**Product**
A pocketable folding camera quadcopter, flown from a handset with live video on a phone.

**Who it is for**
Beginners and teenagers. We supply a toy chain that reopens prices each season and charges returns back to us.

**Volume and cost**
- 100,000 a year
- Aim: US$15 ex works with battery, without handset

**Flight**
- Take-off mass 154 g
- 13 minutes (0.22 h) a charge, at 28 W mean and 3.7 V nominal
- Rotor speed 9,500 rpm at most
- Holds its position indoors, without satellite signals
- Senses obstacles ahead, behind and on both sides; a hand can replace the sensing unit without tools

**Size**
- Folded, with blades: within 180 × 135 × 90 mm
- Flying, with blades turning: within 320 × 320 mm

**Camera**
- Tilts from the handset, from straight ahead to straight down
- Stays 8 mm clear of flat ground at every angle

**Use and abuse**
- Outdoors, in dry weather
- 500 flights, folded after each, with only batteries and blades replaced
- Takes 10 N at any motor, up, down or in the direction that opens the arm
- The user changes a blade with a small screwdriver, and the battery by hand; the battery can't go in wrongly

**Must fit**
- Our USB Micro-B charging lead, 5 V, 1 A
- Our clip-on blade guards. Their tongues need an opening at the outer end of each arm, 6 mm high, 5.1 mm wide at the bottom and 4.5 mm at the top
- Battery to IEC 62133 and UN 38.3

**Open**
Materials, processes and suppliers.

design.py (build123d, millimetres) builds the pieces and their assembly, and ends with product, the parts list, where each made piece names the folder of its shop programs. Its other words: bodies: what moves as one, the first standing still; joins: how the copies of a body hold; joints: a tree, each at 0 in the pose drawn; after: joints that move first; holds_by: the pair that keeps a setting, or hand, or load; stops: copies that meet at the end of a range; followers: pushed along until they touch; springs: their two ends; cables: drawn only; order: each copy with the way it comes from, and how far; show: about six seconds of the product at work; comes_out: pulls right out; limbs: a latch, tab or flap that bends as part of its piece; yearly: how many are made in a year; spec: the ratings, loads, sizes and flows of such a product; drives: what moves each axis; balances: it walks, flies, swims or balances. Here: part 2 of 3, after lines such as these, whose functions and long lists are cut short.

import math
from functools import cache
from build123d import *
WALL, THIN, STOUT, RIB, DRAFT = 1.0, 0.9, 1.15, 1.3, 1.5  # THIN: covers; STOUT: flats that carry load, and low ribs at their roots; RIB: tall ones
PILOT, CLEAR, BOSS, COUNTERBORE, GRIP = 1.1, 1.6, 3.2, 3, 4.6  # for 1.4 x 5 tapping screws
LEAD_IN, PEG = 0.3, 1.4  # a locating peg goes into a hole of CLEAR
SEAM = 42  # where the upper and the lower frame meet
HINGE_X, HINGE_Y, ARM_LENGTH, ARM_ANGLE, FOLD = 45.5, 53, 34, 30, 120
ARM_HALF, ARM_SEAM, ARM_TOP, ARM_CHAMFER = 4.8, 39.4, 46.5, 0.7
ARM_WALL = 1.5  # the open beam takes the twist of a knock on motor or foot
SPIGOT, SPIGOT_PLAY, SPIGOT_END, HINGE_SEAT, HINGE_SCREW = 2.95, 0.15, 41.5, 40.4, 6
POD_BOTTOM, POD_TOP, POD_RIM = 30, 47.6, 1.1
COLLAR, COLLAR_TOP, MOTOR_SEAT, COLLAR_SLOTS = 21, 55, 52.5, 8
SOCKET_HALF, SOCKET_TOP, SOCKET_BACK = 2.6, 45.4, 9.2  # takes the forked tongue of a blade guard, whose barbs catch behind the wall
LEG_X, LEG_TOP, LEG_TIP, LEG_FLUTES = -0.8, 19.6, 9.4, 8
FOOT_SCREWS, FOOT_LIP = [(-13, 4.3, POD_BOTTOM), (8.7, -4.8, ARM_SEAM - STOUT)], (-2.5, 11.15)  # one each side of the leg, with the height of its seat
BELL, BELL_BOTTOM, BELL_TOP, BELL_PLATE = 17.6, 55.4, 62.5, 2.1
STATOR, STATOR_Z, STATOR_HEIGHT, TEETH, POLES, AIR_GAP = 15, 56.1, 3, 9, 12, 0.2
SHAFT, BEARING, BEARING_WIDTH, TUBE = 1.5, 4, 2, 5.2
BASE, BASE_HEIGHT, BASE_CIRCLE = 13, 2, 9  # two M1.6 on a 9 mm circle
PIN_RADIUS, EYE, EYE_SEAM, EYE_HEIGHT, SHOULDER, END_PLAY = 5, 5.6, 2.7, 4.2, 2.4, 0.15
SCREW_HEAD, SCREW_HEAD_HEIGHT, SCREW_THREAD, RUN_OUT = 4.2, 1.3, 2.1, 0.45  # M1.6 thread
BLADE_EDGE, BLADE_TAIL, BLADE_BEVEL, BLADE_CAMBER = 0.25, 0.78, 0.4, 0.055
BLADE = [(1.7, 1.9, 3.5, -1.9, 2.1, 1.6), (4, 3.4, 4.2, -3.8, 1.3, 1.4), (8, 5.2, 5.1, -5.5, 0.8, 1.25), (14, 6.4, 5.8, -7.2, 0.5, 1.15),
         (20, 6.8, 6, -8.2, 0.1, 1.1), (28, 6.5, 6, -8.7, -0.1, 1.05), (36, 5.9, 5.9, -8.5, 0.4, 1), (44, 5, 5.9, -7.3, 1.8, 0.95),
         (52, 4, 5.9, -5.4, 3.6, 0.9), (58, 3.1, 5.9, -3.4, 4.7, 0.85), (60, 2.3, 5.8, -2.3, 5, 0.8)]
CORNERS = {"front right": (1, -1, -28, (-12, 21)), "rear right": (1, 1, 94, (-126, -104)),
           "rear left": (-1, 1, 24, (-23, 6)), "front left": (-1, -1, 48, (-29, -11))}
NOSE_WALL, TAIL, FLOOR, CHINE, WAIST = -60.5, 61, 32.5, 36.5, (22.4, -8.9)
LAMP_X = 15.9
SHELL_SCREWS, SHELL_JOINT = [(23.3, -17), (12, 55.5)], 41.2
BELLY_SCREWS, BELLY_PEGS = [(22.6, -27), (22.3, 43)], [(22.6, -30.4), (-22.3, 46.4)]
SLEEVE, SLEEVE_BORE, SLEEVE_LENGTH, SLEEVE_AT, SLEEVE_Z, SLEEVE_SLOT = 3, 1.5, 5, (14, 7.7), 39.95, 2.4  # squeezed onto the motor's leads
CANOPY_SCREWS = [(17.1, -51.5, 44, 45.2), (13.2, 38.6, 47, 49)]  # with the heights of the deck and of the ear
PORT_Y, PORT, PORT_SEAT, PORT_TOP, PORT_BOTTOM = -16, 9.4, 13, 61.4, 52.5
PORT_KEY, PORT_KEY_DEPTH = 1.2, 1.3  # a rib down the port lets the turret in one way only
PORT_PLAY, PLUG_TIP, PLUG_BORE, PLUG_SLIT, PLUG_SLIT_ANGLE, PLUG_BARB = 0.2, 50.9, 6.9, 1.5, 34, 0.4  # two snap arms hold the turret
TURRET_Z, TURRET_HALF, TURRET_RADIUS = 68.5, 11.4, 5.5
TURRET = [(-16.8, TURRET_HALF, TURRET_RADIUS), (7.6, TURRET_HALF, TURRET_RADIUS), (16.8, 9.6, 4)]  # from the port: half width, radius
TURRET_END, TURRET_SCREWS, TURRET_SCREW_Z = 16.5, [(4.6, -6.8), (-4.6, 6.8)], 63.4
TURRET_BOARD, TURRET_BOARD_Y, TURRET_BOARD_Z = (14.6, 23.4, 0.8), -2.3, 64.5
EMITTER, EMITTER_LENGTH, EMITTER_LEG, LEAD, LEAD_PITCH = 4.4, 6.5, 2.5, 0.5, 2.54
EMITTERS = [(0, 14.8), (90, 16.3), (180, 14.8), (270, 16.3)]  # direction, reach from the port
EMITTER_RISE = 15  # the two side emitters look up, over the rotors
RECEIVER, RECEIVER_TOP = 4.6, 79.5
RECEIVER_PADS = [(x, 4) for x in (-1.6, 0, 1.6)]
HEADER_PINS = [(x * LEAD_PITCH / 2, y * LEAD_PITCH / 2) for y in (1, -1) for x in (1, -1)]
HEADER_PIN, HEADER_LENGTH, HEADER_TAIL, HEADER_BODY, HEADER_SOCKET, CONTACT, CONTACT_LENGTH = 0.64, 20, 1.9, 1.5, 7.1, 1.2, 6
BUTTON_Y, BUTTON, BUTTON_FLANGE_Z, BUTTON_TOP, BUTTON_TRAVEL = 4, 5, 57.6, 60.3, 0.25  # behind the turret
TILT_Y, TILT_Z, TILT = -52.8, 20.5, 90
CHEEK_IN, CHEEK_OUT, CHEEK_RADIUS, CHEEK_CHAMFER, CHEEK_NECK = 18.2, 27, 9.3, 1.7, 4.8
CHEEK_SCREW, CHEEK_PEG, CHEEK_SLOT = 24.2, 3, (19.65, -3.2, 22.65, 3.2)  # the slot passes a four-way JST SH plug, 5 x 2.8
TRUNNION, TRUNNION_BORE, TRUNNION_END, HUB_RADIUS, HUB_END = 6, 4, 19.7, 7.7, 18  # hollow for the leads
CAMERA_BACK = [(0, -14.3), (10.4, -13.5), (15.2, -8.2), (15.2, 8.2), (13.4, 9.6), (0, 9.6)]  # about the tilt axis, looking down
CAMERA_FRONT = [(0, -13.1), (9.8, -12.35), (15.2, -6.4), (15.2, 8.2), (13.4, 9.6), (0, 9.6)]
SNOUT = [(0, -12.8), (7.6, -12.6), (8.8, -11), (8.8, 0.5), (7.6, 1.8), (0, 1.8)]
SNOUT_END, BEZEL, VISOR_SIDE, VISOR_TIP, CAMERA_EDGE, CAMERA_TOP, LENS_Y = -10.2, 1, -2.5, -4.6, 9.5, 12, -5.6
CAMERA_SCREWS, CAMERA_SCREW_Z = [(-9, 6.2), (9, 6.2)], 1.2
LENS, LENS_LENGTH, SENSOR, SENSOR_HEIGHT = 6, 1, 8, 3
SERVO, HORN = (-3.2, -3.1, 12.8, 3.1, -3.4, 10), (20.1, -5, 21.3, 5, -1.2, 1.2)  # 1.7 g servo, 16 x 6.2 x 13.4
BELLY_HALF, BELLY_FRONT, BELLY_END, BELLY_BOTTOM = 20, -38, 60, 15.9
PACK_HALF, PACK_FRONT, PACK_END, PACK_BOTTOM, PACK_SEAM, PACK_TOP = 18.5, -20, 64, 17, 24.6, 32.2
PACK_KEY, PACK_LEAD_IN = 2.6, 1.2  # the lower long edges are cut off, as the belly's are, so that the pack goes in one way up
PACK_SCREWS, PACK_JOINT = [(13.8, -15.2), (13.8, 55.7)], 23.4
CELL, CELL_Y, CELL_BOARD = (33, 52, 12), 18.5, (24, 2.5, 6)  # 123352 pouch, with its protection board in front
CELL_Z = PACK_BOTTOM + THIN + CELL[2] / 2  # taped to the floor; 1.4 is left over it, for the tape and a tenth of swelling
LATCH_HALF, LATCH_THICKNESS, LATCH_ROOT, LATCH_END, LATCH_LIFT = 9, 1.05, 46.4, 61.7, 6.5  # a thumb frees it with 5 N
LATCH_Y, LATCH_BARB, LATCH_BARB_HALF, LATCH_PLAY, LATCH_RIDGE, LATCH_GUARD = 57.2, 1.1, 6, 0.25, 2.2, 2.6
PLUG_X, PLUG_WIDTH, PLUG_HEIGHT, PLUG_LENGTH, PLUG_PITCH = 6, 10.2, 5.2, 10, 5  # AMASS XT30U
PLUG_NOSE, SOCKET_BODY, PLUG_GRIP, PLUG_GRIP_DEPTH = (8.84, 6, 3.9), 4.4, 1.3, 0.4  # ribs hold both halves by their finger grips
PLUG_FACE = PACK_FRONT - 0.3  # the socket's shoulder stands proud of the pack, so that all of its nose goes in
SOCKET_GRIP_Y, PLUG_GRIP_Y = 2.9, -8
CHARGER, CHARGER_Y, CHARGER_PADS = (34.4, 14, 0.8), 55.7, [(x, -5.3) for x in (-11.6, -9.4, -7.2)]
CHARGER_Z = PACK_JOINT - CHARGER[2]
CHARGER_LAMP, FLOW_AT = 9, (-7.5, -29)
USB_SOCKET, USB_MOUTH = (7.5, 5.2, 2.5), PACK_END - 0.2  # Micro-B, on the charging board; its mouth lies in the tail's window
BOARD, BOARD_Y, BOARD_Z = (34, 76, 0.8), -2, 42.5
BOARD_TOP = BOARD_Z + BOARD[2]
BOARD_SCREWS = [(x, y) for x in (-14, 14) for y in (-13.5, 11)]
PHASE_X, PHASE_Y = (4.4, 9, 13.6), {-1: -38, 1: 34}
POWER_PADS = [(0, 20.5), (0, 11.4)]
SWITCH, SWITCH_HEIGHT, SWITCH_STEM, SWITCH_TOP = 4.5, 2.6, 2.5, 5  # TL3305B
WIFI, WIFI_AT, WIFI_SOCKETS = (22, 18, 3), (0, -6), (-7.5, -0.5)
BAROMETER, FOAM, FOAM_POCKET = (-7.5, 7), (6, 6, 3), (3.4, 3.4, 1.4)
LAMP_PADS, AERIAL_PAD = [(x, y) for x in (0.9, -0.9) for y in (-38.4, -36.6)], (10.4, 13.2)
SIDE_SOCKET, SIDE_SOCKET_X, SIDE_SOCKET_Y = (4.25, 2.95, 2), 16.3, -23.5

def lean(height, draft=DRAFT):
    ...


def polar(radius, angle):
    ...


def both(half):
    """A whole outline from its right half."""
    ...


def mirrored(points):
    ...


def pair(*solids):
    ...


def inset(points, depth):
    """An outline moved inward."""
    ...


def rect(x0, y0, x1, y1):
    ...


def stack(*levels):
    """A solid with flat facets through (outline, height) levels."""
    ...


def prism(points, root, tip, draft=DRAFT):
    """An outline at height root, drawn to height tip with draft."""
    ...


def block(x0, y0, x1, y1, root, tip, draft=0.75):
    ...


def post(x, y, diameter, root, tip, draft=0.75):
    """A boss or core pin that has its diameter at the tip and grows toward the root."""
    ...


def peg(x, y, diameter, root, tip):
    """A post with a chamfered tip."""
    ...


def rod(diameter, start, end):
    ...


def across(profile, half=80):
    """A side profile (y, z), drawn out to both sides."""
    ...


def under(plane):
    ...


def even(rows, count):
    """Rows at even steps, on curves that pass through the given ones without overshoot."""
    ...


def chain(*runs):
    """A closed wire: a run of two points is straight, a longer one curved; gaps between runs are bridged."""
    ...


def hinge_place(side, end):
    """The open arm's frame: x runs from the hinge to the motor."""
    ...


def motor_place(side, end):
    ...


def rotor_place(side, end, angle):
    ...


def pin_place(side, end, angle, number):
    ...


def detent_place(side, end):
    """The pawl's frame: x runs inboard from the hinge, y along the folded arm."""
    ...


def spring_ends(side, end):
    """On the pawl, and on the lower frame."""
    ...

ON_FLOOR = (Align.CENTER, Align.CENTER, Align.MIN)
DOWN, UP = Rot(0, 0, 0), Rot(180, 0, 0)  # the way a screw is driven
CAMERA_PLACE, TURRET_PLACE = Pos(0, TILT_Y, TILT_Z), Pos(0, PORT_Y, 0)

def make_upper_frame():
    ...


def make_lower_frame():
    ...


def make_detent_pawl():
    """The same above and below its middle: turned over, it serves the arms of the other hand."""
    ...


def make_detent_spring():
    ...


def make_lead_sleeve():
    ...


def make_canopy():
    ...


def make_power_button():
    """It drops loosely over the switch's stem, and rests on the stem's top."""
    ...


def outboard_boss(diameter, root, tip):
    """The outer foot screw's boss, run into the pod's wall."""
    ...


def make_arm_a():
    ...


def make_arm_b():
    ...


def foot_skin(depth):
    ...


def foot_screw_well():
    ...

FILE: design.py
def make_foot():
    with BuildPart() as foot:
        add(foot_skin(0))
        fillet(foot.edges().sort_by(Axis.Z)[0], 0.9)
        # flutes down the leg
        slant = (LEG_TOP - LEG_TIP) / 2 / POD_BOTTOM
        add([Pos(ARM_LENGTH + LEG_X, 0) * Rot(Z=360 * (k + 0.5) / LEG_FLUTES)
             * stack(*((rect(LEG_TIP / 2 + slant * z - deep, -half, 12, half), z) for z, deep, half in ((2, -0.02, 0.3), (POD_BOTTOM, 0.2, 0.7)))) for k in range(LEG_FLUTES)], mode=Mode.SUBTRACT)
        # the tongue closes the arm from below
        add(block(6.5, -ARM_HALF, ARM_LENGTH - 13, ARM_HALF, ARM_SEAM, ARM_SEAM - WALL, DRAFT))
        add(foot_skin(WALL), mode=Mode.SUBTRACT)
        split(bisect_by=Plane.XY.offset(ARM_SEAM), keep=Keep.BOTTOM)
        # keys and lips that locate it in the arm, the floor of the guard socket, and the outer screw's well
        key = block(11, ARM_HALF - ARM_WALL - STOUT - 0.05, 16, ARM_HALF - ARM_WALL - 0.15, ARM_SEAM - 0.5, ARM_SEAM + 1)
        x, y, inside = ARM_LENGTH + FOOT_LIP[0], FOOT_LIP[1], foot_skin(WALL / 2)[0] + foot_skin(WALL / 2)[1]
        lip = block(x - 1, y + 0.1 - RIB, x + 1, y + 0.1, POD_BOTTOM + 0.6, ARM_SEAM + 3.5, 0.6) + (block(x - 1, y + 0.1 - RIB, x + 1, y + 2, POD_BOTTOM + 0.6, ARM_SEAM, 0.6) & inside)
        add([key, key.mirror(Plane.XZ), lip, lip.mirror(Plane.XZ)])
        add([solid & inside for solid in (block(ARM_LENGTH + SOCKET_BACK, -RIB / 2, ARM_LENGTH + 14, RIB / 2, POD_BOTTOM + 0.6, ARM_SEAM, 0.6), outboard_boss(COUNTERBORE + 2 * WALL, POD_BOTTOM - 9, ARM_SEAM))])
        add([foot_screw_well(), *(post(ARM_LENGTH + x, y, CLEAR, z - 1, z + STOUT + 0.1, 0) for x, y, z in FOOT_SCREWS)], mode=Mode.SUBTRACT)
    return foot.part


# ================================================================ blades
def blade_lines(row):
    """A section's camber line, and half its thickness at each point."""
    s, lead, lead_z, trail, trail_z, thick = row
    chord = lead - trail
    tail = max(0.8, 1 - BLADE_BEVEL / chord)
    for t, thickness in ((0, BLADE_EDGE), (0.25 * thick / chord, 0.72 * thick), (0.8 * thick / chord, 0.95 * thick), (0.42, thick),
                         (0.62, (thick + BLADE_TAIL) / 2), (tail, BLADE_TAIL), (1, BLADE_EDGE)):
        yield s, lead - chord * t, lead_z + (trail_z - lead_z) * t + BLADE_CAMBER * chord * math.sin(math.pi * t ** 0.75), thickness / 2


def blade_rows():
    return even(BLADE, 24)


@cache
def make_blade_b():
    """Turns anticlockwise, seen from above."""
    with BuildPart() as blade:
        lines = [list(blade_lines(row)) for row in blade_rows()]
        faces = [[[(s, c, z + way * half) for s, c, z, half in line] for way in (1, -1)] for line in lines]
        add(Solid.make_loft([chain(upper[:-1], upper[-1:], lower[-1:], lower[-2::-1]) for upper, lower in faces]))
        add([post(0, 0, EYE - 2 * lean(face - EYE_SEAM, 1), EYE_SEAM, face, 1) for face in (0, EYE_HEIGHT)])
        Cylinder((SHOULDER + END_PLAY) / 2, 3 * EYE_HEIGHT, mode=Mode.SUBTRACT)
    return blade.part


def make_blade_a():
    """Turns clockwise."""
    with BuildPart() as blade:
        add(make_blade_b().mirror(Plane.XZ))
    return blade.part


def cross_recess():
    arm, reach = 0.3, 1.1
    return [p for k in range(4) for q in [(reach, -arm), (reach, arm), (arm, arm)] for p in [tuple((Rot(Z=90 * k) * Pos(*q)).position)[:2]]]


def make_blade_screw():
    """A shoulder screw, M1.6, with a nylon locking patch on its thread: the shoulder seats on the bell and leaves the blade free."""
    seat = EYE_HEIGHT + END_PLAY
    with BuildPart() as screw:
        with BuildSketch(Plane.XZ):
            Polygon((0, -SCREW_THREAD), (0.8, -SCREW_THREAD), (0.8, 0), (SHOULDER / 2, 0), (SHOULDER / 2, seat), (SCREW_HEAD / 2, seat),
                    (SCREW_HEAD / 2, seat + SCREW_HEAD_HEIGHT - 0.4), (SCREW_HEAD / 2 - 0.4, seat + SCREW_HEAD_HEIGHT), (0, seat + SCREW_HEAD_HEIGHT), align=None)
        revolve(axis=Axis.Z)
        with BuildSketch(Plane.XY.offset(seat + SCREW_HEAD_HEIGHT)):
            Polygon(*cross_recess(), align=None)
        extrude(amount=-0.9, mode=Mode.SUBTRACT)
    return screw.part


# ================================================================ the bought 1503 motor
TUBE_TOP = BELL_TOP - BELL_PLATE - 0.3


def make_motor_stator():
    """Base, bearing tube and laminations."""
    with BuildPart() as stator:
        with Locations((0, 0, MOTOR_SEAT)):
            Cylinder(BASE / 2, BASE_HEIGHT, align=ON_FLOOR)
            Cylinder(TUBE / 2, TUBE_TOP - MOTOR_SEAT, align=ON_FLOOR)
        with BuildSketch(Plane.XY.offset(STATOR_Z)):
            Circle(STATOR / 2)
            Circle(STATOR / 2 - 0.7, mode=Mode.SUBTRACT)
            with PolarLocations(STATOR / 2, TEETH, 180 / TEETH):
                Rectangle(2, 1.1, mode=Mode.SUBTRACT)
            Circle(3.4)
            with PolarLocations(5.1, TEETH):
                Rectangle(4, 1.2)
        extrude(amount=STATOR_HEIGHT)
        with Locations((0, 0, TUBE_TOP)):
            Hole(BEARING / 2)
        with Locations(*((0, side * BASE_CIRCLE / 2, MOTOR_SEAT) for side in (1, -1))):
            Cylinder(0.8, BASE_HEIGHT, align=ON_FLOOR, mode=Mode.SUBTRACT)
    return stator.part


def make_motor_winding():
    """Nine coils, and the ring of their star point and leads."""
    middle = STATOR_Z + STATOR_HEIGHT / 2
    with BuildPart() as winding:
        for k in range(TEETH):
            with BuildSketch(Plane((0, 0, middle), x_dir=(*polar(1, 90 + 360 * k / TEETH), 0), z_dir=(*polar(1, 360 * k / TEETH), 0)).offset(3.8)):
                RectangleRounded(2.6, STATOR_HEIGHT + 1.7, 1)
                Rectangle(1.2, STATOR_HEIGHT, mode=Mode.SUBTRACT)
            extrude(amount=2.8)
        with BuildSketch(Plane.XY.offset(STATOR_Z - 1.3)):
            Circle(6.4)
            Circle(5.6, mode=Mode.SUBTRACT)
        extrude(amount=0.7)
    return winding.part


def make_motor_bearing():
    with BuildPart() as bearing:
        Cylinder(BEARING / 2, BEARING_WIDTH, align=ON_FLOOR)
        Cylinder(SHAFT / 2 + 0.02, BEARING_WIDTH, align=ON_FLOOR, mode=Mode.SUBTRACT)
    return bearing.part


def make_motor_bell():
    """Bell with its magnets, shaft and clip."""
    plate = BELL_TOP - BELL_PLATE
    with BuildPart() as bell:
        with BuildSketch(Plane.XZ):
            Polygon((0, BELL_TOP), (1.4, BELL_TOP), (1.4, BELL_TOP - 0.2), (1.8, BELL_TOP - 0.2), (1.8, BELL_TOP), (BELL / 2 - 0.5, BELL_TOP), (BELL / 2, BELL_TOP - 0.5),
                    (BELL / 2, BELL_BOTTOM), (BELL / 2 - 0.5, BELL_BOTTOM), (BELL / 2 - 0.5, plate), (1.3, plate), (1.3, TUBE_TOP + 0.05), (SHAFT / 2, TUBE_TOP + 0.05),
                    (SHAFT / 2, MOTOR_SEAT - 0.05), (1.5, MOTOR_SEAT - 0.05), (1.5, MOTOR_SEAT - 0.4), (0, MOTOR_SEAT - 0.4), align=None)
        revolve(axis=Axis.Z)
        with BuildSketch(Plane.XY.offset(plate)) as windows:
            for k in range(6):
                Polygon(*(polar(r, 30 + 60 * k + a) for r, a in ((2.7, 0), (7.4, -16), (7.6, 0), (7.4, 16))), align=None)
            fillet(windows.vertices(), 0.5)
        extrude(amount=BELL_PLATE, mode=Mode.SUBTRACT)
        with Locations((0, 0, plate)):
            with PolarLocations(PIN_RADIUS, 2):
                Cylinder(1.6, BELL_PLATE, align=ON_FLOOR)
                Cylinder(0.8, BELL_PLATE, align=ON_FLOOR, mode=Mode.SUBTRACT)
                with Locations((0, 0, BELL_PLATE - RUN_OUT)):
                    Cylinder(0.85, RUN_OUT, align=ON_FLOOR, mode=Mode.SUBTRACT)
        with BuildSketch(Plane.XY.offset(STATOR_Z - 0.3)):
            Circle(BELL / 2 - 0.4)
            Circle(STATOR / 2 + AIR_GAP, mode=Mode.SUBTRACT)
            with PolarLocations(STATOR / 2 + 0.3, POLES):
                Rectangle(1, 0.7, mode=Mode.SUBTRACT)
        extrude(amount=STATOR_HEIGHT + 0.6)
    return bell.part


# ================================================================ turret
@cache
def turret_skin(depth):
    sections = []
    for y, half, radius in TURRET:
        half, radius = half - depth, radius - depth
        x = half - radius
        sections.append(Wire([edge for s in (1, -1) for edge in (Edge.make_three_point_arc((s * x, y, TURRET_Z - s * radius), (s * half, y, TURRET_Z), (s * x, y, TURRET_Z + s * radius)),
                                                                 Edge.make_line((s * x, y, TURRET_Z + s * radius), (-s * x, y, TURRET_Z + s * radius)))]))
    end = TURRET_END - depth
    return Solid.make_loft(sections, ruled=True) & across([(side * (end - lean(rise)), TURRET_Z + rise) for side, rise in ((1, -7), (1, 0), (1, 7), (-1, 7), (-1, 0), (-1, -7))])


def emitter_holes():
    return [rod(EMITTER + (0.2 if angle % 180 else 0.7), (*polar(reach - EMITTER_LENGTH, angle), TURRET_Z), (*polar(reach + 1, angle), TURRET_Z)) for angle, reach in EMITTERS]


def make_turret_top():
    with BuildPart() as top:
        add(turret_skin(0))
        add(turret_skin(STOUT), mode=Mode.SUBTRACT)
        split(bisect_by=Plane.XY.offset(TURRET_Z), keep=Keep.TOP)
        add([post(x, y, BOSS - 0.2, TURRET_Z + TURRET_RADIUS - 0.7, TURRET_BOARD_Z + TURRET_BOARD[2]) for x, y in TURRET_SCREWS])
        add([post(x, y, PILOT, TURRET_BOARD_Z, TURRET_Z + 3, 0) for x, y in TURRET_SCREWS], mode=Mode.SUBTRACT)
        add([*emitter_holes(), post(0, 0, RECEIVER + 0.2, RECEIVER_TOP, TURRET_Z, 0)], mode=Mode.SUBTRACT)
    return top.part


def turret_bore():
    """The way for the header's pins, the four slits that free the snap arms, and the slot for the port's key."""
    slit, slot = (block(2, -width / 2, 6, width / 2, PLUG_TIP - 0.1, PORT_TOP, 0.6) for width in (PLUG_SLIT, PORT_KEY + 0.4))
    return [post(0, 0, PLUG_BORE, PLUG_TIP - 0.1, TURRET_BOARD_Z, 0.6), Rot(Z=90) * slot, *(Rot(Z=half + side * PLUG_SLIT_ANGLE) * slit for half in (0, 180) for side in (1, -1))]


def plug_barbs():
    """Ramped both ways: the turret is a module that a hand pulls out, with 5 N, and plugs in again."""
    root, crest = (PORT - PORT_PLAY) / 2 - 0.3, PORT / 2 + PLUG_BARB
    barb = across([(root, PORT_BOTTOM + 0.25), (crest, PORT_BOTTOM - 0.25), (crest, PORT_BOTTOM - 0.55), (root, PLUG_TIP)], 1)
    return [Rot(Z=angle) * barb for angle in (90, -90)]


def make_turret_base():
    floor = TURRET_Z - TURRET_RADIUS
    with BuildPart() as base:
        add(turret_skin(0))
        add([post(0, 0, PORT_SEAT - 1.5, floor + 0.5, PORT_TOP, 3), post(0, 0, PORT - PORT_PLAY, PORT_TOP, PLUG_TIP, 0.6)])
        chamfer(base.faces().sort_by(Axis.Z)[0].edges(), LEAD_IN)
        add(plug_barbs())
        add(turret_skin(WALL), mode=Mode.SUBTRACT)
        split(bisect_by=Plane.XY.offset(TURRET_Z), keep=Keep.BOTTOM)
        add([post(x, y, COUNTERBORE + 1.6, floor, TURRET_BOARD_Z) & turret_skin(WALL / 2) for x, y in TURRET_SCREWS])
        add([hole for x, y in TURRET_SCREWS for hole in (post(x, y, CLEAR, floor - 1, TURRET_Z, 0), post(x, y, COUNTERBORE, floor - 1, TURRET_SCREW_Z))], mode=Mode.SUBTRACT)
        add([*emitter_holes(), *turret_bore(), post(0, 0, PORT_SEAT - 3.6, TURRET_BOARD_Z, PORT_TOP + STOUT, 3)], mode=Mode.SUBTRACT)
    return base.part


def emitter_pads(angle, reach):
    return [tuple((Rot(Z=angle) * Pos(reach - EMITTER_LENGTH - EMITTER_LEG, side * LEAD_PITCH / 2)).position)[:2] for side in (1, -1)]


def bare_board(size, holes, centre=(0, 0)):
    with BuildPart() as board:
        with BuildSketch():
            with Locations(centre):
                RectangleRounded(size[0], size[1], 1.5)
            for diameter, places in holes:
                with Locations(*places):
                    Circle(diameter / 2, mode=Mode.SUBTRACT)
        extrude(amount=size[2])
    return board.part


def make_turret_board():
    return bare_board(TURRET_BOARD, [(1.7, TURRET_SCREWS), (0.8, [p for e in EMITTERS for p in emitter_pads(*e)] + RECEIVER_PADS), (1, HEADER_PINS)], (0, TURRET_BOARD_Y))


def ir_emitter(rise):
    """A 3 mm infrared LED in its black sleeve, looking along +x and up by rise, with its leads bent down."""
    wall = TURRET_HALF - WALL / 2 - EMITTERS[0][1]
    tilt, z = Pos(wall, 0) * Rot(Y=-rise) * Pos(-wall, 0), -(EMITTER_LENGTH + wall) * math.sin(math.radians(rise))
    with BuildPart() as emitter:
        add(tilt * (rod(EMITTER, (-EMITTER_LENGTH, 0, 0), (0, 0, 0)) - rod(3.2, (-1.6, 0, 0), (0, 0, 0))))
        lens = rod(2.8, (-1.7, 0, 0), (-0.2, 0, 0))
        add(tilt * lens.fillet(1.2, [lens.edges().sort_by(Axis.X)[-1]]))
        for y in (LEAD_PITCH / 2, -LEAD_PITCH / 2):
            x = -EMITTER_LENGTH - EMITTER_LEG
            add([block(x - LEAD / 2, y - LEAD / 2, -EMITTER_LENGTH + 0.4, y + LEAD / 2, z - LEAD / 2, z + LEAD / 2, 0),
                 block(x - LEAD / 2, y - LEAD / 2, x + LEAD / 2, y + LEAD / 2, TURRET_BOARD_Z - TURRET_Z - 0.3, z, 0)])
    return emitter.part


def make_ir_emitter():
    return ir_emitter(0)


def make_ir_side_emitter():
    return ir_emitter(EMITTER_RISE)


def make_ir_receiver():
    body = TURRET_Z + 3
    with BuildPart() as receiver:
        with Locations((0, 0, body)):
            Cylinder(RECEIVER / 2, RECEIVER_TOP - body, align=ON_FLOOR)
        fillet(receiver.edges().sort_by(Axis.Z)[-1], RECEIVER / 2 - 0.2)
        # its leads are cranked past the header
        for x, y in RECEIVER_PADS:
            add([block(x - LEAD / 2, y0 - LEAD / 2, x + LEAD / 2, y1 + LEAD / 2, z0, z1, 0)
                 for y0, y1, z0, z1 in ((0, 0, TURRET_Z, body + 0.2), (0, y, TURRET_Z, TURRET_Z + LEAD), (y, y, TURRET_BOARD_Z - 0.3, TURRET_Z + LEAD))])
    return receiver.part


def make_turret_header():
    """The insulator; it hangs under z = 0."""
    with BuildPart() as header:
        with BuildSketch():
            Rectangle(2 * LEAD_PITCH, 2 * LEAD_PITCH)
            with Locations(*HEADER_PINS):
                Rectangle(HEADER_PIN, HEADER_PIN, mode=Mode.SUBTRACT)
        extrude(amount=-HEADER_BODY)
    return header.part


def make_header_pin():
    with BuildPart() as pin:
        Box(HEADER_PIN, HEADER_PIN, HEADER_LENGTH, align=ON_FLOOR)
        chamfer(pin.faces().sort_by(Axis.Z)[0].edges(), 0.2)
    return pin.part


def make_turret_socket():
    """The insulator, with a funnel over each contact."""
    with BuildPart() as socket:
        Box(2 * LEAD_PITCH, 2 * LEAD_PITCH, HEADER_SOCKET, align=ON_FLOOR)
        for x, y in HEADER_PINS:
            bore = rect(x - CONTACT / 2, y - CONTACT / 2, x + CONTACT / 2, y + CONTACT / 2)
            add([prism(bore, 0, CONTACT_LENGTH, 0), stack((inset(bore, 0.2), CONTACT_LENGTH), (inset(bore, -0.35), HEADER_SOCKET))], mode=Mode.SUBTRACT)
    return socket.part


def make_socket_contact():
    """A sprung box with a solder tail, drawn as it sits on its pin."""
    with BuildPart() as contact:
        Box(CONTACT, CONTACT, CONTACT_LENGTH, align=ON_FLOOR)
        with Locations((0, 0, 1)):
            Box(HEADER_PIN, HEADER_PIN, CONTACT_LENGTH, align=ON_FLOOR, mode=Mode.SUBTRACT)
        add(post(0, 0, HEADER_PIN, 0, -2.5, 0))
    return contact.part


# ================================================================ camera and cheeks
def drum(radius, x0, x1, bevel, depth):
    """A drum on the tilt axis whose ends have draft both ways from the level split."""
    radius, x0, x1 = radius - depth, x0 + depth, x1 - depth
    bevel -= 0.58 * depth
    profile = [(x0 - 1, 0), (x0 - 1, radius), (x1 - bevel, radius), (x1 + 0.3, radius - bevel - 0.3), (x1 + 0.3, 0)]
    barrel = Solid.revolve(Face(Wire.make_polygon([(x, r, 0) for x, r in profile])), 360, Axis.X)
    plan = rect(x0, -20, x1, 20)
    return barrel & stack((inset(plan, lean(12, 1)), -12), (plan, 0), (inset(plan, lean(12, 1)), 12))


def hubs(depth):
    return pair(drum(HUB_RADIUS, 8, HUB_END, 0.8, depth * STOUT / WALL))


def trunnions(diameter, start):
    return pair(rod(diameter, (start, 0, 0), (TRUNNION_END + (start < 16), 0, 0)))


@cache
def camera_back_skin(depth):
    plan, start = inset(both(CAMERA_BACK), depth), VISOR_TIP - 1 - depth
    roof = [(x * 0.86, max(min(y, 7.5 - depth), -9.2 + 0.1 * abs(x) + depth / 2)) for x, y in inset(both([(0, -12), (9, -11.5), (15, -6), (15, 6), (13, 8), (0, 8)]), depth / 2)]
    return [stack((inset(plan, -lean(start)), start), (inset(plan, lean(CAMERA_EDGE)), CAMERA_EDGE - depth / 2), (roof, CAMERA_TOP - depth)), *hubs(depth)]


def camera_split():
    """All that lies ahead of the back half's rim; over the lens the rim runs out to a pointed visor."""
    visor = Solid.extrude(Face(Wire.make_polygon([(x, -30, z) for x, z in ((-30, 1), (-30, VISOR_SIDE), (-10.4, VISOR_SIDE), (0, VISOR_TIP), (10.4, VISOR_SIDE), (30, VISOR_SIDE), (30, 1))])), (0, 30, 0))
    return under(Plane.XY) - (visor & across([(-31, 2), (-31, -6), (-8.6, -6), (-8, 2)]))


def servo_ribs(root, tip):
    """Cradles round the servo's case."""
    x0, y0, x1, y1, z0, z1 = SERVO
    return [block(x, -4.4, x + STOUT + 0.1, back, root, tip, 0.6) - block(x - 1, y0 - 0.1, x + 2, y1 + 0.1, z0 - 0.1, z1 + 0.1, 0) for x, back in ((x0 + 7.6, 4.4), (x1 - 4.9, 5.4))]


def camera_lugs(diameter, root, skin):
    """Screw bosses that run into the wall behind them."""
    return [(post(x, y, diameter, root, 0) + block(x - diameter / 2 + 0.1, y, x + diameter / 2 - 0.1, 12, root, 0)) & skin for x, y in CAMERA_SCREWS]


def make_camera_back():
    with BuildPart() as back:
        add(camera_back_skin(0) + trunnions(TRUNNION, HUB_END - 0.5))
        add(camera_back_skin(WALL) + trunnions(TRUNNION_BORE, 15), mode=Mode.SUBTRACT)
        add(camera_split(), mode=Mode.SUBTRACT)
        add([*servo_ribs(CAMERA_TOP - 0.6, 5), block(SERVO[0] - 0.1 - STOUT, -2.5, SERVO[0] - 0.1, 2.5, CAMERA_TOP - 0.6, 5)])
        add(camera_lugs(COUNTERBORE + 2 * WALL, CAMERA_TOP, camera_back_skin(WALL / 2)[0]))
        add([*camera_screw_wells(), *(post(x, y, CLEAR, 2, -1, 0) for x, y in CAMERA_SCREWS)], mode=Mode.SUBTRACT)
    return back.part


def camera_screw_wells():
    return [post(x, y, COUNTERBORE, CAMERA_TOP + 1, CAMERA_SCREW_Z) for x, y in CAMERA_SCREWS]


@cache
def camera_front_skin(depth):
    plan, snout = inset(both(CAMERA_FRONT), depth), inset(both(SNOUT), depth)
    waist = [((a + 2 * c) / 3 + (a - c) * 0.08, (b + 2 * d) / 3 + (b - d) * 0.2) for (a, b), (c, d) in zip(inset(plan, 0.25 * depth), snout)]
    bezel = [((a + 9 * c) / 10, (b + 9 * d) / 10) for (a, b), (c, d) in zip(waist, snout)]
    return [stack((inset(plan, -lean(1 + depth)), 1 + depth), (inset(plan, lean(3)), -3.6 + 0.6 * depth), (waist, -6.6 + 0.6 * depth),
                  (bezel, SNOUT_END + BEZEL + 0.8 * depth), (snout, SNOUT_END + 1.5 * depth)), *hubs(depth)]


def make_camera_front():
    floor = SNOUT_END + 1.5 * WALL
    with BuildPart() as front:
        add(camera_front_skin(0) + trunnions(TRUNNION, HUB_END - 0.5))
        add(camera_front_skin(WALL) + trunnions(TRUNNION_BORE, 15), mode=Mode.SUBTRACT)
        split(bisect_by=Plane.XY, keep=Keep.BOTTOM)
        add([rib & camera_front_skin(WALL / 2)[0] for rib in servo_ribs(floor - 0.5, -0.5)])
        add(camera_lugs(BOSS, SNOUT_END, camera_front_skin(WALL / 2)[0]))
        add([post(x, y, PILOT, 1, -GRIP + 0.2, 0) for x, y in CAMERA_SCREWS], mode=Mode.SUBTRACT)
        # the bezel's recess and the lens hole
        add([prism(inset(both(SNOUT), 1.1), SNOUT_END - 0.1, SNOUT_END + 0.5, 10), post(0, LENS_Y, LENS + 0.2, SNOUT_END - 1, floor + 0.1, 0)], mode=Mode.SUBTRACT)
    return front.part


def make_camera_module():
    """Looks along +z; its shoulder lies on z = 0."""
    with BuildPart() as module:
        add([block(-SENSOR / 2, -SENSOR / 2, SENSOR / 2, SENSOR / 2, 0, -SENSOR_HEIGHT, 0), post(0, 0, LENS, 0, LENS_LENGTH, 0)])
        add(post(0, 0, 3, LENS_LENGTH + 0.1, LENS_LENGTH - 0.4, 40), mode=Mode.SUBTRACT)
    return module.part


def make_servo_case():
    with BuildPart() as case:
        add(block(*SERVO, 0))
        add(rod(3.1, (SERVO[2] - 3, 0, 0), (SERVO[2], 0, 0)), mode=Mode.SUBTRACT)
    return case.part


def make_servo_horn():
    with BuildPart() as horn:
        add([rod(3, (SERVO[2] - 2.95, 0, 0), (HORN[2], 0, 0)), block(*HORN, 0)])
    return horn.part


@cache
def cheek_skin(depth):
    neck = block(CHEEK_IN + 0.25 + depth, -CHEEK_NECK + depth, CHEEK_OUT - 0.7 - depth, CHEEK_NECK - depth, 4, FLOOR - TILT_Z - depth, 1)
    return [drum(CHEEK_RADIUS, CHEEK_IN, CHEEK_OUT, CHEEK_CHAMFER, depth), neck]


def horn_ribs(way):
    """Two ribs that bear on the arms of the servo's horn."""
    return [block(CHEEK_IN + 0.6, y - 0.7, HORN[2] + 0.3, y + 0.7, way * 8.2, way * (HORN[5] + 0.02)) & cheek_skin(WALL / 2)[0] for y in (-4.3, 4.3)]


def cheek_bore():
    return rod(TRUNNION + 0.2, (CHEEK_IN - 1, 0, 0), (CHEEK_IN + STOUT + 0.3, 0, 0))


def cheek_lug(diameter, root):
    """The screws' boss, run into the outer wall."""
    lug = post(CHEEK_SCREW, 0, diameter, root, 0, 0.6) + block(CHEEK_SCREW, 0.1 - diameter / 2, CHEEK_OUT, diameter / 2 - 0.1, root, 0, 0.6)
    return lug & (cheek_skin(WALL / 2)[0] + cheek_skin(WALL / 2)[1] if root > 0 else cheek_skin(WALL / 2)[0])


def cheek_pilot():
    return post(CHEEK_SCREW, 0, PILOT, FLOOR - TILT_Z + 1, FLOOR - TILT_Z - GRIP, 0)


def make_cheek_top():
    top = FLOOR - TILT_Z
    with BuildPart() as cheek:
        add(cheek_skin(0))
        add(cheek_skin(STOUT), mode=Mode.SUBTRACT)
        split(bisect_by=Plane.XY, keep=Keep.TOP)
        add([*horn_ribs(1), cheek_lug(BOSS - 0.2, top)])
        add([post(CHEEK_SCREW, y, PEG, top - 0.5, top + WALL) for y in (CHEEK_PEG, -CHEEK_PEG)])
        add([cheek_bore(), cheek_pilot(), post(CHEEK_SCREW, 0, PILOT, -1, GRIP, 0), block(*CHEEK_SLOT, top + 1, top - STOUT - 0.2)], mode=Mode.SUBTRACT)
    return cheek.part


def cheek_screw_well():
    return post(CHEEK_SCREW, 0, COUNTERBORE, -CHEEK_RADIUS - 1, -WALL, 0.6)


def make_cheek_cap():
    with BuildPart() as cap:
        add(cheek_skin(0)[0])
        add(cheek_skin(STOUT)[0], mode=Mode.SUBTRACT)
        split(bisect_by=Plane.XY, keep=Keep.BOTTOM)
        add([*horn_ribs(-1), cheek_lug(COUNTERBORE + 2 * WALL, -CHEEK_RADIUS)])
        # two tongues locate it in the top half
        inner = CHEEK_RADIUS - STOUT - 0.15
        for side in (1, -1):
            add([block(20.5, side * (inner - STOUT), 23.5, side * reach, -6, tip) & cheek_skin(WALL / 2)[0] for reach, tip in ((inner + 0.1, 1.2), (CHEEK_RADIUS, 0))])
        add([cheek_bore(), cheek_screw_well(), post(CHEEK_SCREW, 0, CLEAR, -2, 1, 0)], mode=Mode.SUBTRACT)
    return cap.part


# ================================================================ belly and battery
@cache
def belly_skin(depth):
    """Open at the tail, where the battery slides in; its lower long edges are cut off like the battery's."""
    start, knee, bottom = FLOOR + depth, BELLY_BOTTOM + PACK_KEY + 0.7 + 0.4 * depth, BELLY_BOTTOM + depth
    plan = inset(both([(0, BELLY_FRONT), (BELLY_HALF - 4, BELLY_FRONT), (BELLY_HALF, BELLY_FRONT + 5), (BELLY_HALF, BELLY_END + 9)]), depth - lean(depth))
    floor = [(x - math.copysign(knee - bottom, x) * (abs(x) > 1), y) for x, y in inset(plan, lean(start - bottom))]
    return stack((plan, start), (inset(plan, lean(start - knee)), knee), (floor, bottom))


def belly_end():
    """The sides are cut back, so that two fingers grip the battery."""
    return across([(BELLY_END - 7, FLOOR + 3), (BELLY_END, BELLY_BOTTOM + THIN), (BELLY_END, BELLY_BOTTOM - 3), (90, BELLY_BOTTOM - 3), (90, FLOOR + 3)])


def grip_rib(y, root, face, way):
    """A rib that stands in the finger grip of the battery's plug or socket; way: from the root toward it."""
    return block(PLUG_X - 4, y - PLUG_GRIP / 2, PLUG_X + 4, y + PLUG_GRIP / 2, root, face + way * (PLUG_GRIP_DEPTH - 0.05), 0.6)


def make_belly():
    floor, plug_under = BELLY_BOTTOM + THIN, PACK_SEAM - PLUG_HEIGHT / 2
    half, back = PLUG_WIDTH / 2 + 0.1, PLUG_FACE - PLUG_LENGTH - 0.1
    with BuildPart() as belly:
        add(belly_skin(0))
        with BuildSketch(Plane.XY.offset(FLOOR)):
            with Locations(*((x - math.copysign(2, x), y) for x, y in mirrored(BELLY_SCREWS) + BELLY_PEGS)):
                SlotOverall(8, 4)
        extrude(amount=-1.4)
        add([peg(x, y, PEG, FLOOR - 0.5, FLOOR + WALL) for x, y in BELLY_PEGS])
        add([belly_skin(THIN), belly_end()], mode=Mode.SUBTRACT)
        # cradle of the battery plug; its two sides stop the battery
        add(block(PLUG_X - half - WALL - 0.1, back - WALL - 0.1, PLUG_X + half + WALL + 0.1, PACK_FRONT + 0.05, floor - 0.5, PACK_SEAM + 1.5, 0.6))
        add([prism(inset(rect(PLUG_X - half, back, PLUG_X + half, PACK_FRONT + 1), -0.08), FLOOR - 2, plug_under, 0.6),
             block(PLUG_X - half + 0.8, back - 2, PLUG_X + half - 0.8, PLUG_FACE, FLOOR - 2, plug_under, 0.6),
             block(PLUG_X - half + 0.1, PLUG_FACE + PLUG_GRIP_Y, PLUG_X + half - 0.1, PLUG_FACE - 1, FLOOR - 2, floor, 0.6),
             block(PLUG_X - half + 0.1, back, PLUG_X + half - 0.1, PLUG_FACE + PLUG_GRIP_Y - 0.3, FLOOR - 2, floor, 0.6)], mode=Mode.SUBTRACT)
        grip = PLUG_FACE + PLUG_GRIP_Y
        add(grip_rib(grip, floor - 0.5, plug_under, 1) + block(PLUG_X - half - 0.5, grip - PLUG_GRIP / 2, PLUG_X + half + 0.5, grip + PLUG_GRIP / 2, floor - 0.5, plug_under, 0.6))
        # pocket and window of the downward camera
        x, y = FLOW_AT
        add(block(x - 5.2, y - 5.2, x + 5.2, y + 5.2, floor - 0.5, floor + 2) - block(x - 4.15, y - 4.15, x + 4.15, y + 4.15, floor + 2.5, floor - 1))
        add(post(x, y, LENS + 0.2, BELLY_BOTTOM - 1, floor + 0.1, 0), mode=Mode.SUBTRACT)
        # the latch's window, cooling slots, screw holes and the driver's way to the rear shell screws
        add([block(-LATCH_BARB_HALF - 0.5, LATCH_Y - 3.6, LATCH_BARB_HALF + 0.5, LATCH_Y + LATCH_PLAY, BELLY_BOTTOM - 1, floor + 0.1, 0),
             *(block(x0, y, x1, y + 6, floor + 0.1, BELLY_BOTTOM - 1) for y in range(-16, 48, 8) for x0, x1 in ((-14, -1), (1, 14)))], mode=Mode.SUBTRACT)
        add([post(x, y, CLEAR, FLOOR + 1, FLOOR - 2, 0) for x, y in mirrored(BELLY_SCREWS)], mode=Mode.SUBTRACT)
        add([post(x, y, COUNTERBORE + 1.5, floor + 0.1, BELLY_BOTTOM - 1, 0) for x, y in mirrored(SHELL_SCREWS[1:])], mode=Mode.SUBTRACT)
    return belly.part


@cache
def pack_skin(depth):
    """Drafted from the seam, with its key below and a lead-in all round its nose."""
    def level(z, side=0.0, front=0.0):
        half, nose_y, tail = PACK_HALF - depth - side, PACK_FRONT + depth + front, PACK_END - depth * WALL / THIN
        corner = PACK_LEAD_IN - depth / 2
        return inset(both([(half - corner, nose_y), (half, nose_y + corner), (half, tail - corner), (half - corner, tail)]), lean(z - PACK_SEAM)), z
    key, lead, bottom, top = PACK_KEY - depth / 2, PACK_LEAD_IN - depth / 2, PACK_BOTTOM + depth, PACK_TOP - depth
    return stack(level(bottom, key, PACK_LEAD_IN), level(bottom + key), level(PACK_SEAM), level(top - lead), level(top, 0, lead))


def pack_ports():
    """Windows at the seam: the XT30 socket's in front, the USB socket's and the lamp's behind."""
    def window(x0, y0, x1, y1, z0, z1):
        plan = rect(x0, y0, x1, y1)
        return stack((inset(plan, 0.15), z0), (plan, PACK_SEAM), (inset(plan, 0.15), z1))
    half, high = PLUG_WIDTH / 2 + 0.25, PLUG_HEIGHT / 2 + 0.05
    return [window(PLUG_X - half, PACK_FRONT - 1, PLUG_X + half, PACK_FRONT + THIN + 0.4, PACK_SEAM - high, PACK_SEAM + high),
            window(-4.3, PACK_END - THIN - 0.4, 4.3, PACK_END + 1, CHARGER_Z + 0.4, CHARGER_Z + 4.2),
            window(CHARGER_LAMP - 0.8, PACK_END - THIN - 0.4, CHARGER_LAMP + 0.8, PACK_END + 1, PACK_JOINT, PACK_SEAM + 0.4)]


def socket_ribs(root, way):
    """Ribs of one half of the case: they hold the socket."""
    face, y = PACK_SEAM - way * (PLUG_HEIGHT / 2 + 0.05), PLUG_FACE + SOCKET_GRIP_Y
    return [rib & pack_skin(THIN / 2) for rib in (grip_rib(y, root, face, way), *(block(PLUG_X + x - 0.5, PACK_FRONT, PLUG_X + x + 0.5, y, root, face, 0.6) for x in (-3.5, 3.5)))]


def bulkhead(y, x0, x1, root, tip):
    return block(x0, y, x1, y + STOUT, root, tip, 0.6) & pack_skin(THIN / 2)


def latch_slots():
    floor = (PACK_BOTTOM - 1, PACK_BOTTOM + LATCH_THICKNESS + 0.1, 0)
    return [*pair(block(LATCH_HALF, LATCH_ROOT, LATCH_HALF + 1, LATCH_END + 1, *floor)), block(-LATCH_HALF - 1, LATCH_END, LATCH_HALF + 1, LATCH_END + 1, *floor)]

def make_battery_tray():
    root, inner = PACK_BOTTOM + 0.5, PACK_HALF - THIN - 0.1
    with BuildPart() as tray:
        add(pack_skin(0))
        add(pack_skin(THIN), mode=Mode.SUBTRACT)
        split(bisect_by=Plane.XY.offset(PACK_SEAM), keep=Keep.BOTTOM)
        add(socket_ribs(root, 1))
        # stops ahead of the cell and a wall behind it; they rise into the lid and locate it
        for y, x0 in ((CELL_Y - CELL[1] / 2 - 0.4 - STOUT, CELL_BOARD[0] / 2 + 0.6), (CELL_Y + CELL[1] / 2 + 0.4, -1)):
            add(pair(bulkhead(y, x0, PACK_HALF, root, PACK_SEAM - 0.2), bulkhead(y, x0, inner + 0.05, root, PACK_SEAM + 1.4)))
        # screw bosses; the charging board lies on the rear pair
        for (x, y), top in zip(mirrored(PACK_SCREWS), (PACK_JOINT, PACK_JOINT, CHARGER_Z, CHARGER_Z)):
            add(post(x, y, BOSS - 0.2, root, top))
            add(post(x, y, PILOT, top + 1, PACK_JOINT - GRIP, 0), mode=Mode.SUBTRACT)
        # the latch: a tongue in the floor, with a barb, and a thumb ridge that lies sunk between two guards
        add(block(-LATCH_HALF - 0.5, LATCH_ROOT - 1, LATCH_HALF + 0.5, LATCH_END + 0.5, root, PACK_BOTTOM + LATCH_THICKNESS, 0))
        add(pack_ports() + latch_slots(), mode=Mode.SUBTRACT)
        add([across([(LATCH_Y - 3, PACK_BOTTOM + 0.3), (LATCH_Y - 3, PACK_BOTTOM), (LATCH_Y - 0.6, PACK_BOTTOM - LATCH_BARB), (LATCH_Y, PACK_BOTTOM - LATCH_BARB), (LATCH_Y, PACK_BOTTOM + 0.3)], LATCH_BARB_HALF),
             block(-LATCH_BARB_HALF, LATCH_END - 1.3, LATCH_BARB_HALF, LATCH_END - 0.05, PACK_BOTTOM + 0.3, PACK_BOTTOM - LATCH_RIDGE, DRAFT),
             *pair(block(LATCH_HALF + 1.3, BELLY_END + 0.4, LATCH_HALF + 2.5, PACK_END - 0.5, PACK_BOTTOM + 0.3, PACK_BOTTOM - LATCH_GUARD, DRAFT))])
    return tray.part


def pack_screw_wells():
    return [post(x, y, COUNTERBORE, PACK_TOP + 1, PACK_JOINT + WALL, 0.6) for x, y in mirrored(PACK_SCREWS)]


def make_battery_lid():
    root = PACK_TOP - 0.5
    with BuildPart() as lid:
        add(pack_skin(0))
        add(pack_skin(THIN), mode=Mode.SUBTRACT)
        split(bisect_by=Plane.XY.offset(PACK_SEAM), keep=Keep.TOP)
        add(socket_ribs(root, -1))
        # the upper part of the wall behind the cell; the charger's leads pass its end
        add(bulkhead(CELL_Y + CELL[1] / 2 + 0.4, 1.5 - CELL[0] / 2, CELL[0] / 2 - 1.5, root, PACK_SEAM + 1.7))
        add([post(x, y, COUNTERBORE + 2 * THIN, root, PACK_JOINT, 0.6) for x, y in mirrored(PACK_SCREWS)])
        add([*pack_ports(), *pack_screw_wells(), *(post(x, y, CLEAR, PACK_TOP, PACK_JOINT - 1, 0) for x, y in mirrored(PACK_SCREWS))], mode=Mode.SUBTRACT)
        # vents over the charger, under a window of the frame; air comes in round the latch
        add([block(x - 0.75, CHARGER_Y - 8, x + 0.75, CHARGER_Y + 4, PACK_TOP + 0.5, PACK_TOP - THIN - 0.1, 3) for x in range(-9, 10, 3)], mode=Mode.SUBTRACT)
    return lid.part


def make_cell():
    with BuildPart() as cell:
        Box(*CELL)
        fillet(cell.edges().filter_by(Axis.Y), 2.5)
        with Locations((0, -(CELL[1] + CELL_BOARD[1]) / 2, PACK_SEAM - CELL_Z)):
            Box(*CELL_BOARD)
    return cell.part


def contacts(diameter, y0, y1):
    return [rod(diameter, (x, y0, 0), (x, y1, 0)) for x in (PLUG_PITCH / 2, -PLUG_PITCH / 2)]


def plug_body(y0, y1, grip):
    """The body of an XT30, with the finger grips in its two broad faces."""
    half, high = PLUG_WIDTH / 2, PLUG_HEIGHT / 2
    return block(-half, y0, half, y1, -high, high, 0) - [block(-half, grip - PLUG_GRIP / 2, half, grip + PLUG_GRIP / 2, way * high, way * (high - PLUG_GRIP_DEPTH), 0) for way in (1, -1)]


def plug_nose(play):
    """Keyed by two cut corners."""
    half, length, high = PLUG_NOSE[0] / 2 + play, PLUG_NOSE[1] + play, PLUG_NOSE[2] / 2 + play
    outline = [(-half, -high), (half - 0.9, -high), (half, 0.9 - high), (half, high - 0.9), (half - 0.9, high), (-half, high)]
    return Solid.extrude(Face(Wire.make_polygon([(x, 0, z) for x, z in outline])), (0, -length, 0))


def make_battery_socket():
    """XT30 female; its shoulder lies on y = 0."""
    with BuildPart() as socket:
        add([plug_body(0, SOCKET_BODY, SOCKET_GRIP_Y), plug_nose(0), *contacts(2.4, SOCKET_BODY, SOCKET_BODY + 2)])
        add(contacts(2, -PLUG_NOSE[1], -0.5), mode=Mode.SUBTRACT)
    return socket.part


def make_battery_plug():
    """XT30 male; its mouth lies on y = 0."""
    with BuildPart() as plug:
        add(plug_body(-PLUG_LENGTH, 0, PLUG_GRIP_Y))
        add(plug_nose(0.1), mode=Mode.SUBTRACT)
        add(contacts(1.95, -PLUG_NOSE[1] - 0.5, -0.8) + contacts(2.4, -PLUG_LENGTH - 2, -PLUG_LENGTH))
    return plug.part


def make_charging_board():
    return bare_board(CHARGER, [(0.8, CHARGER_PADS), (1.7, mirrored([(PACK_SCREWS[1][0], PACK_SCREWS[1][1] - CHARGER_Y)]))])


def make_usb_socket():
    """Micro-B, drawn as a plain box with its tongue; it stands on z = 0 with its mouth on y = 0."""
    width, length, height = USB_SOCKET
    with BuildPart() as socket:
        add(block(-width / 2, -length, width / 2, 0, 0, height, 0))
        add(block(0.3 - width / 2, 0.4 - length, width / 2 - 0.3, 1, 0.3, height - 0.3, 0), mode=Mode.SUBTRACT)
        add(block(-1.8, 0.3 - length, 1.8, -0.8, height / 2 - 0.3, height / 2 + 0.3, 0))
    return socket.part


# ================================================================ electronics
def phase_pads(side, end):
    return [(side * x, PHASE_Y[end]) for x in PHASE_X]


def make_main_board():
    phases = [p for side, end, *_ in CORNERS.values() for p in phase_pads(side, end)]
    return bare_board(BOARD, [(1.7, BOARD_SCREWS), (0.9, phases), (1.7, POWER_PADS), (0.7, [*LAMP_PADS, AERIAL_PAD]), (1, [(x, PORT_Y + y) for x, y in HEADER_PINS])], (0, BOARD_Y))


def make_signal_socket(ways):
    """JST SH, side entry, with its plug in it; it hangs under z = 0 with its mouth on x = 0."""
    depth, height, plug = SIDE_SOCKET
    with BuildPart() as socket:
        add([block(-depth, -ways / 2 - 1, 0, ways / 2 + 1, 0, -height, 0), block(0, -ways / 2 - 0.5, plug, ways / 2 + 0.5, -0.15, -height, 0)])
    return socket.part


def make_power_switch():
    with BuildPart() as switch:
        Box(SWITCH, SWITCH, SWITCH_HEIGHT, align=ON_FLOOR)
        add(post(0, 0, SWITCH_STEM + 0.1, SWITCH_HEIGHT, 1 - BUTTON_TRAVEL, 0), mode=Mode.SUBTRACT)
    return switch.part


def make_switch_stem():
    with BuildPart() as stem:
        add(post(0, 0, SWITCH_STEM, 1, SWITCH_TOP, 0))
    return stem.part


def make_barometer_foam():
    """Only its rim is adhesive; the pocket keeps the sensor's port open."""
    with BuildPart() as foam:
        Box(*FOAM, align=ON_FLOOR)
        Box(*FOAM_POCKET, align=ON_FLOOR, mode=Mode.SUBTRACT)
    return foam.part


def make_video_module():
    with BuildPart() as module:
        Box(WIFI[0], WIFI[1], 0.8, align=ON_FLOOR)
        with Locations((0, 2.5, 0)):
            Box(WIFI[0] - 6, WIFI[1] - 8, WIFI[2], align=ON_FLOOR)
        # the two cameras' sockets face the nose
        add([Pos(x, -WIFI[1] / 2, 0.8) * Rot(Z=-90) * UP * make_signal_socket(4) for x in WIFI_SOCKETS])
    return module.part


def make_lamp():
    """3 mm LED."""
    with BuildPart() as lamp:
        Cylinder(1.5, 5.2, align=ON_FLOOR)
        fillet(lamp.edges().sort_by(Axis.Z)[-1], 1.4)
        Cylinder(1.9, 1, align=ON_FLOOR)
        with Locations((LEAD_PITCH / 2, 0, -4), (-LEAD_PITCH / 2, 0, -4)):
            Box(LEAD, LEAD, 4, align=ON_FLOOR)
    return lamp.part


def pan_screw(diameter, length, head, height, point):
    with BuildPart() as screw:
        with BuildSketch(Plane.XZ):
            Polygon((0, -length), (diameter / 2 - 0.4 * point, -length), (diameter / 2, point - length), (diameter / 2, 0), (head / 2, 0), (head / 2, 0.55 * height), (0.35 * head, height), (0, height), align=None)
        revolve(axis=Axis.Z)
        with Locations((0, 0, height)):
            Box(0.55 * head, 0.4, 1.2, mode=Mode.SUBTRACT)
            Box(0.4, 0.55 * head, 1.2, mode=Mode.SUBTRACT)
    return screw.part


def make_screw():
    return pan_screw(1.4, 5, 2.7, 1.15, 1.1)


def make_hinge_screw():
    return pan_screw(1.4, HINGE_SCREW, 2.7, 1.15, 1.1)


def make_motor_screw():
    return pan_screw(1.6, 3, 3.2, 1.3, 0.2)


if __name__ == "__main__":
    screw, hinge_screw, motor_screw, blade_screw = make_screw(), make_hinge_screw(), make_motor_screw(), make_blade_screw()
    arm_a, arm_b, foot, pawl, spring = make_arm_a(), make_arm_b(), make_foot(), make_detent_pawl(), make_detent_spring()
    stator, winding, bearing, bell = make_motor_stator(), make_motor_winding(), make_motor_bearing(), make_motor_bell()
    blade_a, blade_b, cheek_top, cheek_cap, module, emitter, lamp = make_blade_a(), make_blade_b(), make_cheek_top(), make_cheek_cap(), make_camera_module(), make_ir_emitter(), make_lamp()
    sleeve, side_emitter, pin, contact = make_lead_sleeve(), make_ir_side_emitter(), make_header_pin(), make_socket_contact()
    corners = [(side, end) for side, end, *_ in CORNERS.values()]
    blades = [(side * end, pin_place(side, end, angle, k) * Pos(0, 0, END_PLAY / 2) * Rot(Z=swing[k])) for side, end, angle, swing in CORNERS.values() for k in (0, 1)]
    cheeks = [CAMERA_PLACE, CAMERA_PLACE * Rot(Z=180)]
    assembly = Compound(children=[
        Location() * make_lower_frame(),  # Lower frame-1
        Location() * make_upper_frame(),  # Upper frame-1
        Location() * make_canopy(),  # Canopy-1
        Location() * make_belly(),  # Belly-1
        *[hinge_place(side, end) * arm_a for side, end in corners if side != end],  # Arm A
        *[hinge_place(side, end) * arm_b for side, end in corners if side == end],  # Arm B
        *[hinge_place(*corner) * foot for corner in corners],  # Foot
        *[detent_place(*corner) * pawl for corner in corners],  # Detent pawl
        *[Pos(*spring_ends(side, end)[0]) * Rot(Y=-90 * side) * spring for side, end in corners],  # Detent spring
        *[Pos(side * (HINGE_X - SLEEVE_AT[0]), end * (HINGE_Y - SLEEVE_AT[1]), SLEEVE_Z) * Rot(Y=90) * sleeve for side, end in corners],  # Lead sleeve
        *[motor_place(*corner) * stator for corner in corners],  # Motor stator
        *[motor_place(*corner) * winding for corner in corners],  # Motor winding
        *[motor_place(*corner) * Pos(0, 0, z) * bearing for corner in corners for z in (MOTOR_SEAT, TUBE_TOP - BEARING_WIDTH)],  # Motor bearing
        *[rotor_place(side, end, angle) * bell for side, end, angle, _ in CORNERS.values()],  # Motor bell
        *[place * blade_a for hand, place in blades if hand < 0],  # Blade A
        *[place * blade_b for hand, place in blades if hand > 0],  # Blade B
        *[pin_place(side, end, angle, k) * blade_screw for side, end, angle, _ in CORNERS.values() for k in (0, 1)],  # Blade screw, nylon patch
        *[motor_place(*corner) * Pos(0, y, MOTOR_SEAT - 1.2) * UP * motor_screw for corner in corners for y in (BASE_CIRCLE / 2, -BASE_CIRCLE / 2)],  # Motor screw, nylon patch
        *[motor_place(*corner) * Pos(*seat) * UP * screw for corner in corners for seat in FOOT_SCREWS],  # Foot screw
        *[hinge_place(*corner) * Pos(0, 0, HINGE_SEAT) * UP * hinge_screw for corner in corners],  # Hinge screw
        *[Pos(x, y, SHELL_JOINT - WALL) * UP * screw for x, y in mirrored(SHELL_SCREWS)],  # Shell screw
        *[Pos(x, y, FLOOR - 1.4) * UP * screw for x, y in mirrored(BELLY_SCREWS)],  # Belly screw
        *[Pos(x, y, top) * screw for x, y, _, top in mirrored(CANOPY_SCREWS)],  # Canopy screw
        CAMERA_PLACE * make_camera_back(),  # Camera back-1
        CAMERA_PLACE * make_camera_front(),  # Camera front-1
        CAMERA_PLACE * Pos(0, LENS_Y, SNOUT_END + 1.5 * WALL) * UP * module,  # Camera module-1
        Pos(*FLOW_AT, BELLY_BOTTOM + THIN) * UP * module,  # Camera module-2
        CAMERA_PLACE * make_servo_case(),  # Tilt servo-1
        CAMERA_PLACE * make_servo_horn(),  # Servo horn-1
        *[CAMERA_PLACE * Pos(x, y, CAMERA_SCREW_Z) * screw for x, y in CAMERA_SCREWS],  # Camera screw
        *[place * cheek_top for place in cheeks],  # Cheek top
        *[place * cheek_cap for place in cheeks],  # Cheek cap
        *[place * Pos(CHEEK_SCREW, 0, z) * way * screw for z, way in ((FLOOR + WALL - TILT_Z, DOWN), (-WALL, UP)) for place in cheeks],  # Cheek screw
        TURRET_PLACE * make_turret_base(),  # Turret base-1
        TURRET_PLACE * make_turret_top(),  # Turret top-1
        TURRET_PLACE * Pos(0, 0, TURRET_BOARD_Z) * make_turret_board(),  # Turret board-1
        *[TURRET_PLACE * Rot(Z=angle) * Pos(reach, 0, TURRET_Z) * emitter for angle, reach in EMITTERS[1::2]],  # IR emitter
        *[TURRET_PLACE * Rot(Z=angle) * Pos(reach, 0, TURRET_Z) * side_emitter for angle, reach in EMITTERS[::2]],  # IR side emitter
        TURRET_PLACE * Pos(0, 0, TURRET_BOARD_Z) * make_turret_header(),  # Turret header-1
        *[TURRET_PLACE * Pos(x, y, TURRET_BOARD_Z + HEADER_TAIL - HEADER_LENGTH) * pin for x, y in HEADER_PINS],  # Header pin
        TURRET_PLACE * make_ir_receiver(),  # IR receiver-1
        *[TURRET_PLACE * Pos(x, y, TURRET_SCREW_Z) * UP * screw for x, y in TURRET_SCREWS],  # Turret screw
        Pos(0, 0, BOARD_Z) * make_main_board(),  # Main board-1
        *[Pos(x, y, BOARD_TOP) * screw for x, y in BOARD_SCREWS],  # Board screw
        TURRET_PLACE * Pos(0, 0, BOARD_TOP) * make_turret_socket(),  # Turret socket-1
        *[TURRET_PLACE * Pos(x, y, BOARD_TOP) * contact for x, y in HEADER_PINS],  # Socket contact
        Pos(SIDE_SOCKET_X, SIDE_SOCKET_Y, BOARD_Z) * make_signal_socket(4),  # Signal socket-1
        Pos(-SIDE_SOCKET_X, SIDE_SOCKET_Y, BOARD_Z) * Rot(Z=180) * make_signal_socket(3),  # Servo socket-1
        Pos(0, BUTTON_Y, BOARD_TOP) * make_power_switch(),  # Power switch-1
        Pos(0, BUTTON_Y, BOARD_TOP) * make_switch_stem(),  # Switch stem-1
        Pos(0, BUTTON_Y) * make_power_button(),  # Power button-1
        Pos(*BAROMETER, BOARD_TOP) * make_barometer_foam(),  # Barometer foam-1
        Pos(*WIFI_AT, FLOOR + WALL) * make_video_module(),  # Video module-1
        *[Pos(x, NOSE_WALL + WALL + 1.05, SEAM) * Rot(X=90) * lamp for x in (LAMP_X, -LAMP_X)],  # Lamp
        Pos(PLUG_X, PLUG_FACE, PACK_SEAM) * make_battery_plug(),  # Battery plug-1
        Location() * make_battery_tray(),  # Battery tray-1
        Location() * make_battery_lid(),  # Battery lid-1
        Pos(0, CELL_Y, CELL_Z) * make_cell(),  # Cell-1
        Pos(PLUG_X, PLUG_FACE + 0.05, PACK_SEAM) * make_battery_socket(),  # Battery socket-1
        Pos(0, CHARGER_Y, CHARGER_Z) * make_charging_board(),  # Charging board-1
        Pos(0, USB_MOUTH, PACK_JOINT) * make_usb_socket(),  # USB socket-1
        *[Pos(x, y, PACK_JOINT + WALL) * screw for x, y in mirrored(PACK_SCREWS)],  # Battery screw
    ])


# ================================================================ the product
BLACK, SMOKE, Z, BELOW, FOUR = "#202124 plastic", "#7a766c plastic", [0, 0, 1], [0, 0, -1], (1, 2, 3, 4)
MOTOR, TILT_SERVO = "brushless outrunner motor 1503, sensorless, 3200 rpm/V, 3.7 V 4 A", "micro servo 1.7 g with potentiometer, 3.7 V 0.3 A, 0.015 N m"
BLADE_SCREW, MOTOR_SCREW = "Blade screw, nylon patch", "Motor screw, nylon patch"
HEADER, HEADER_MATE = "pin header 2 x 2, 2.54 pitch, pins 20 long, 3 A", "header socket 2 x 2, 2.54 pitch, 7.1 high, 3 A"
TACT_SWITCH, TAPPING = "tactile switch 4.5 x 4.5 x 5, 1.6 N, with return spring", {"bought": "TAPPING 1.4x5", "finish": "blackened steel"}


def made(name, material, finish, **more):
    return {name: {"folder": name.split(",")[0].lower().replace(" ", "_"), "material": material, "finish": finish, **more}}


def bought(name, material, finish, grams, **more):
    return {"bought": name, "material": material, "finish": finish, "grams": grams, **more}
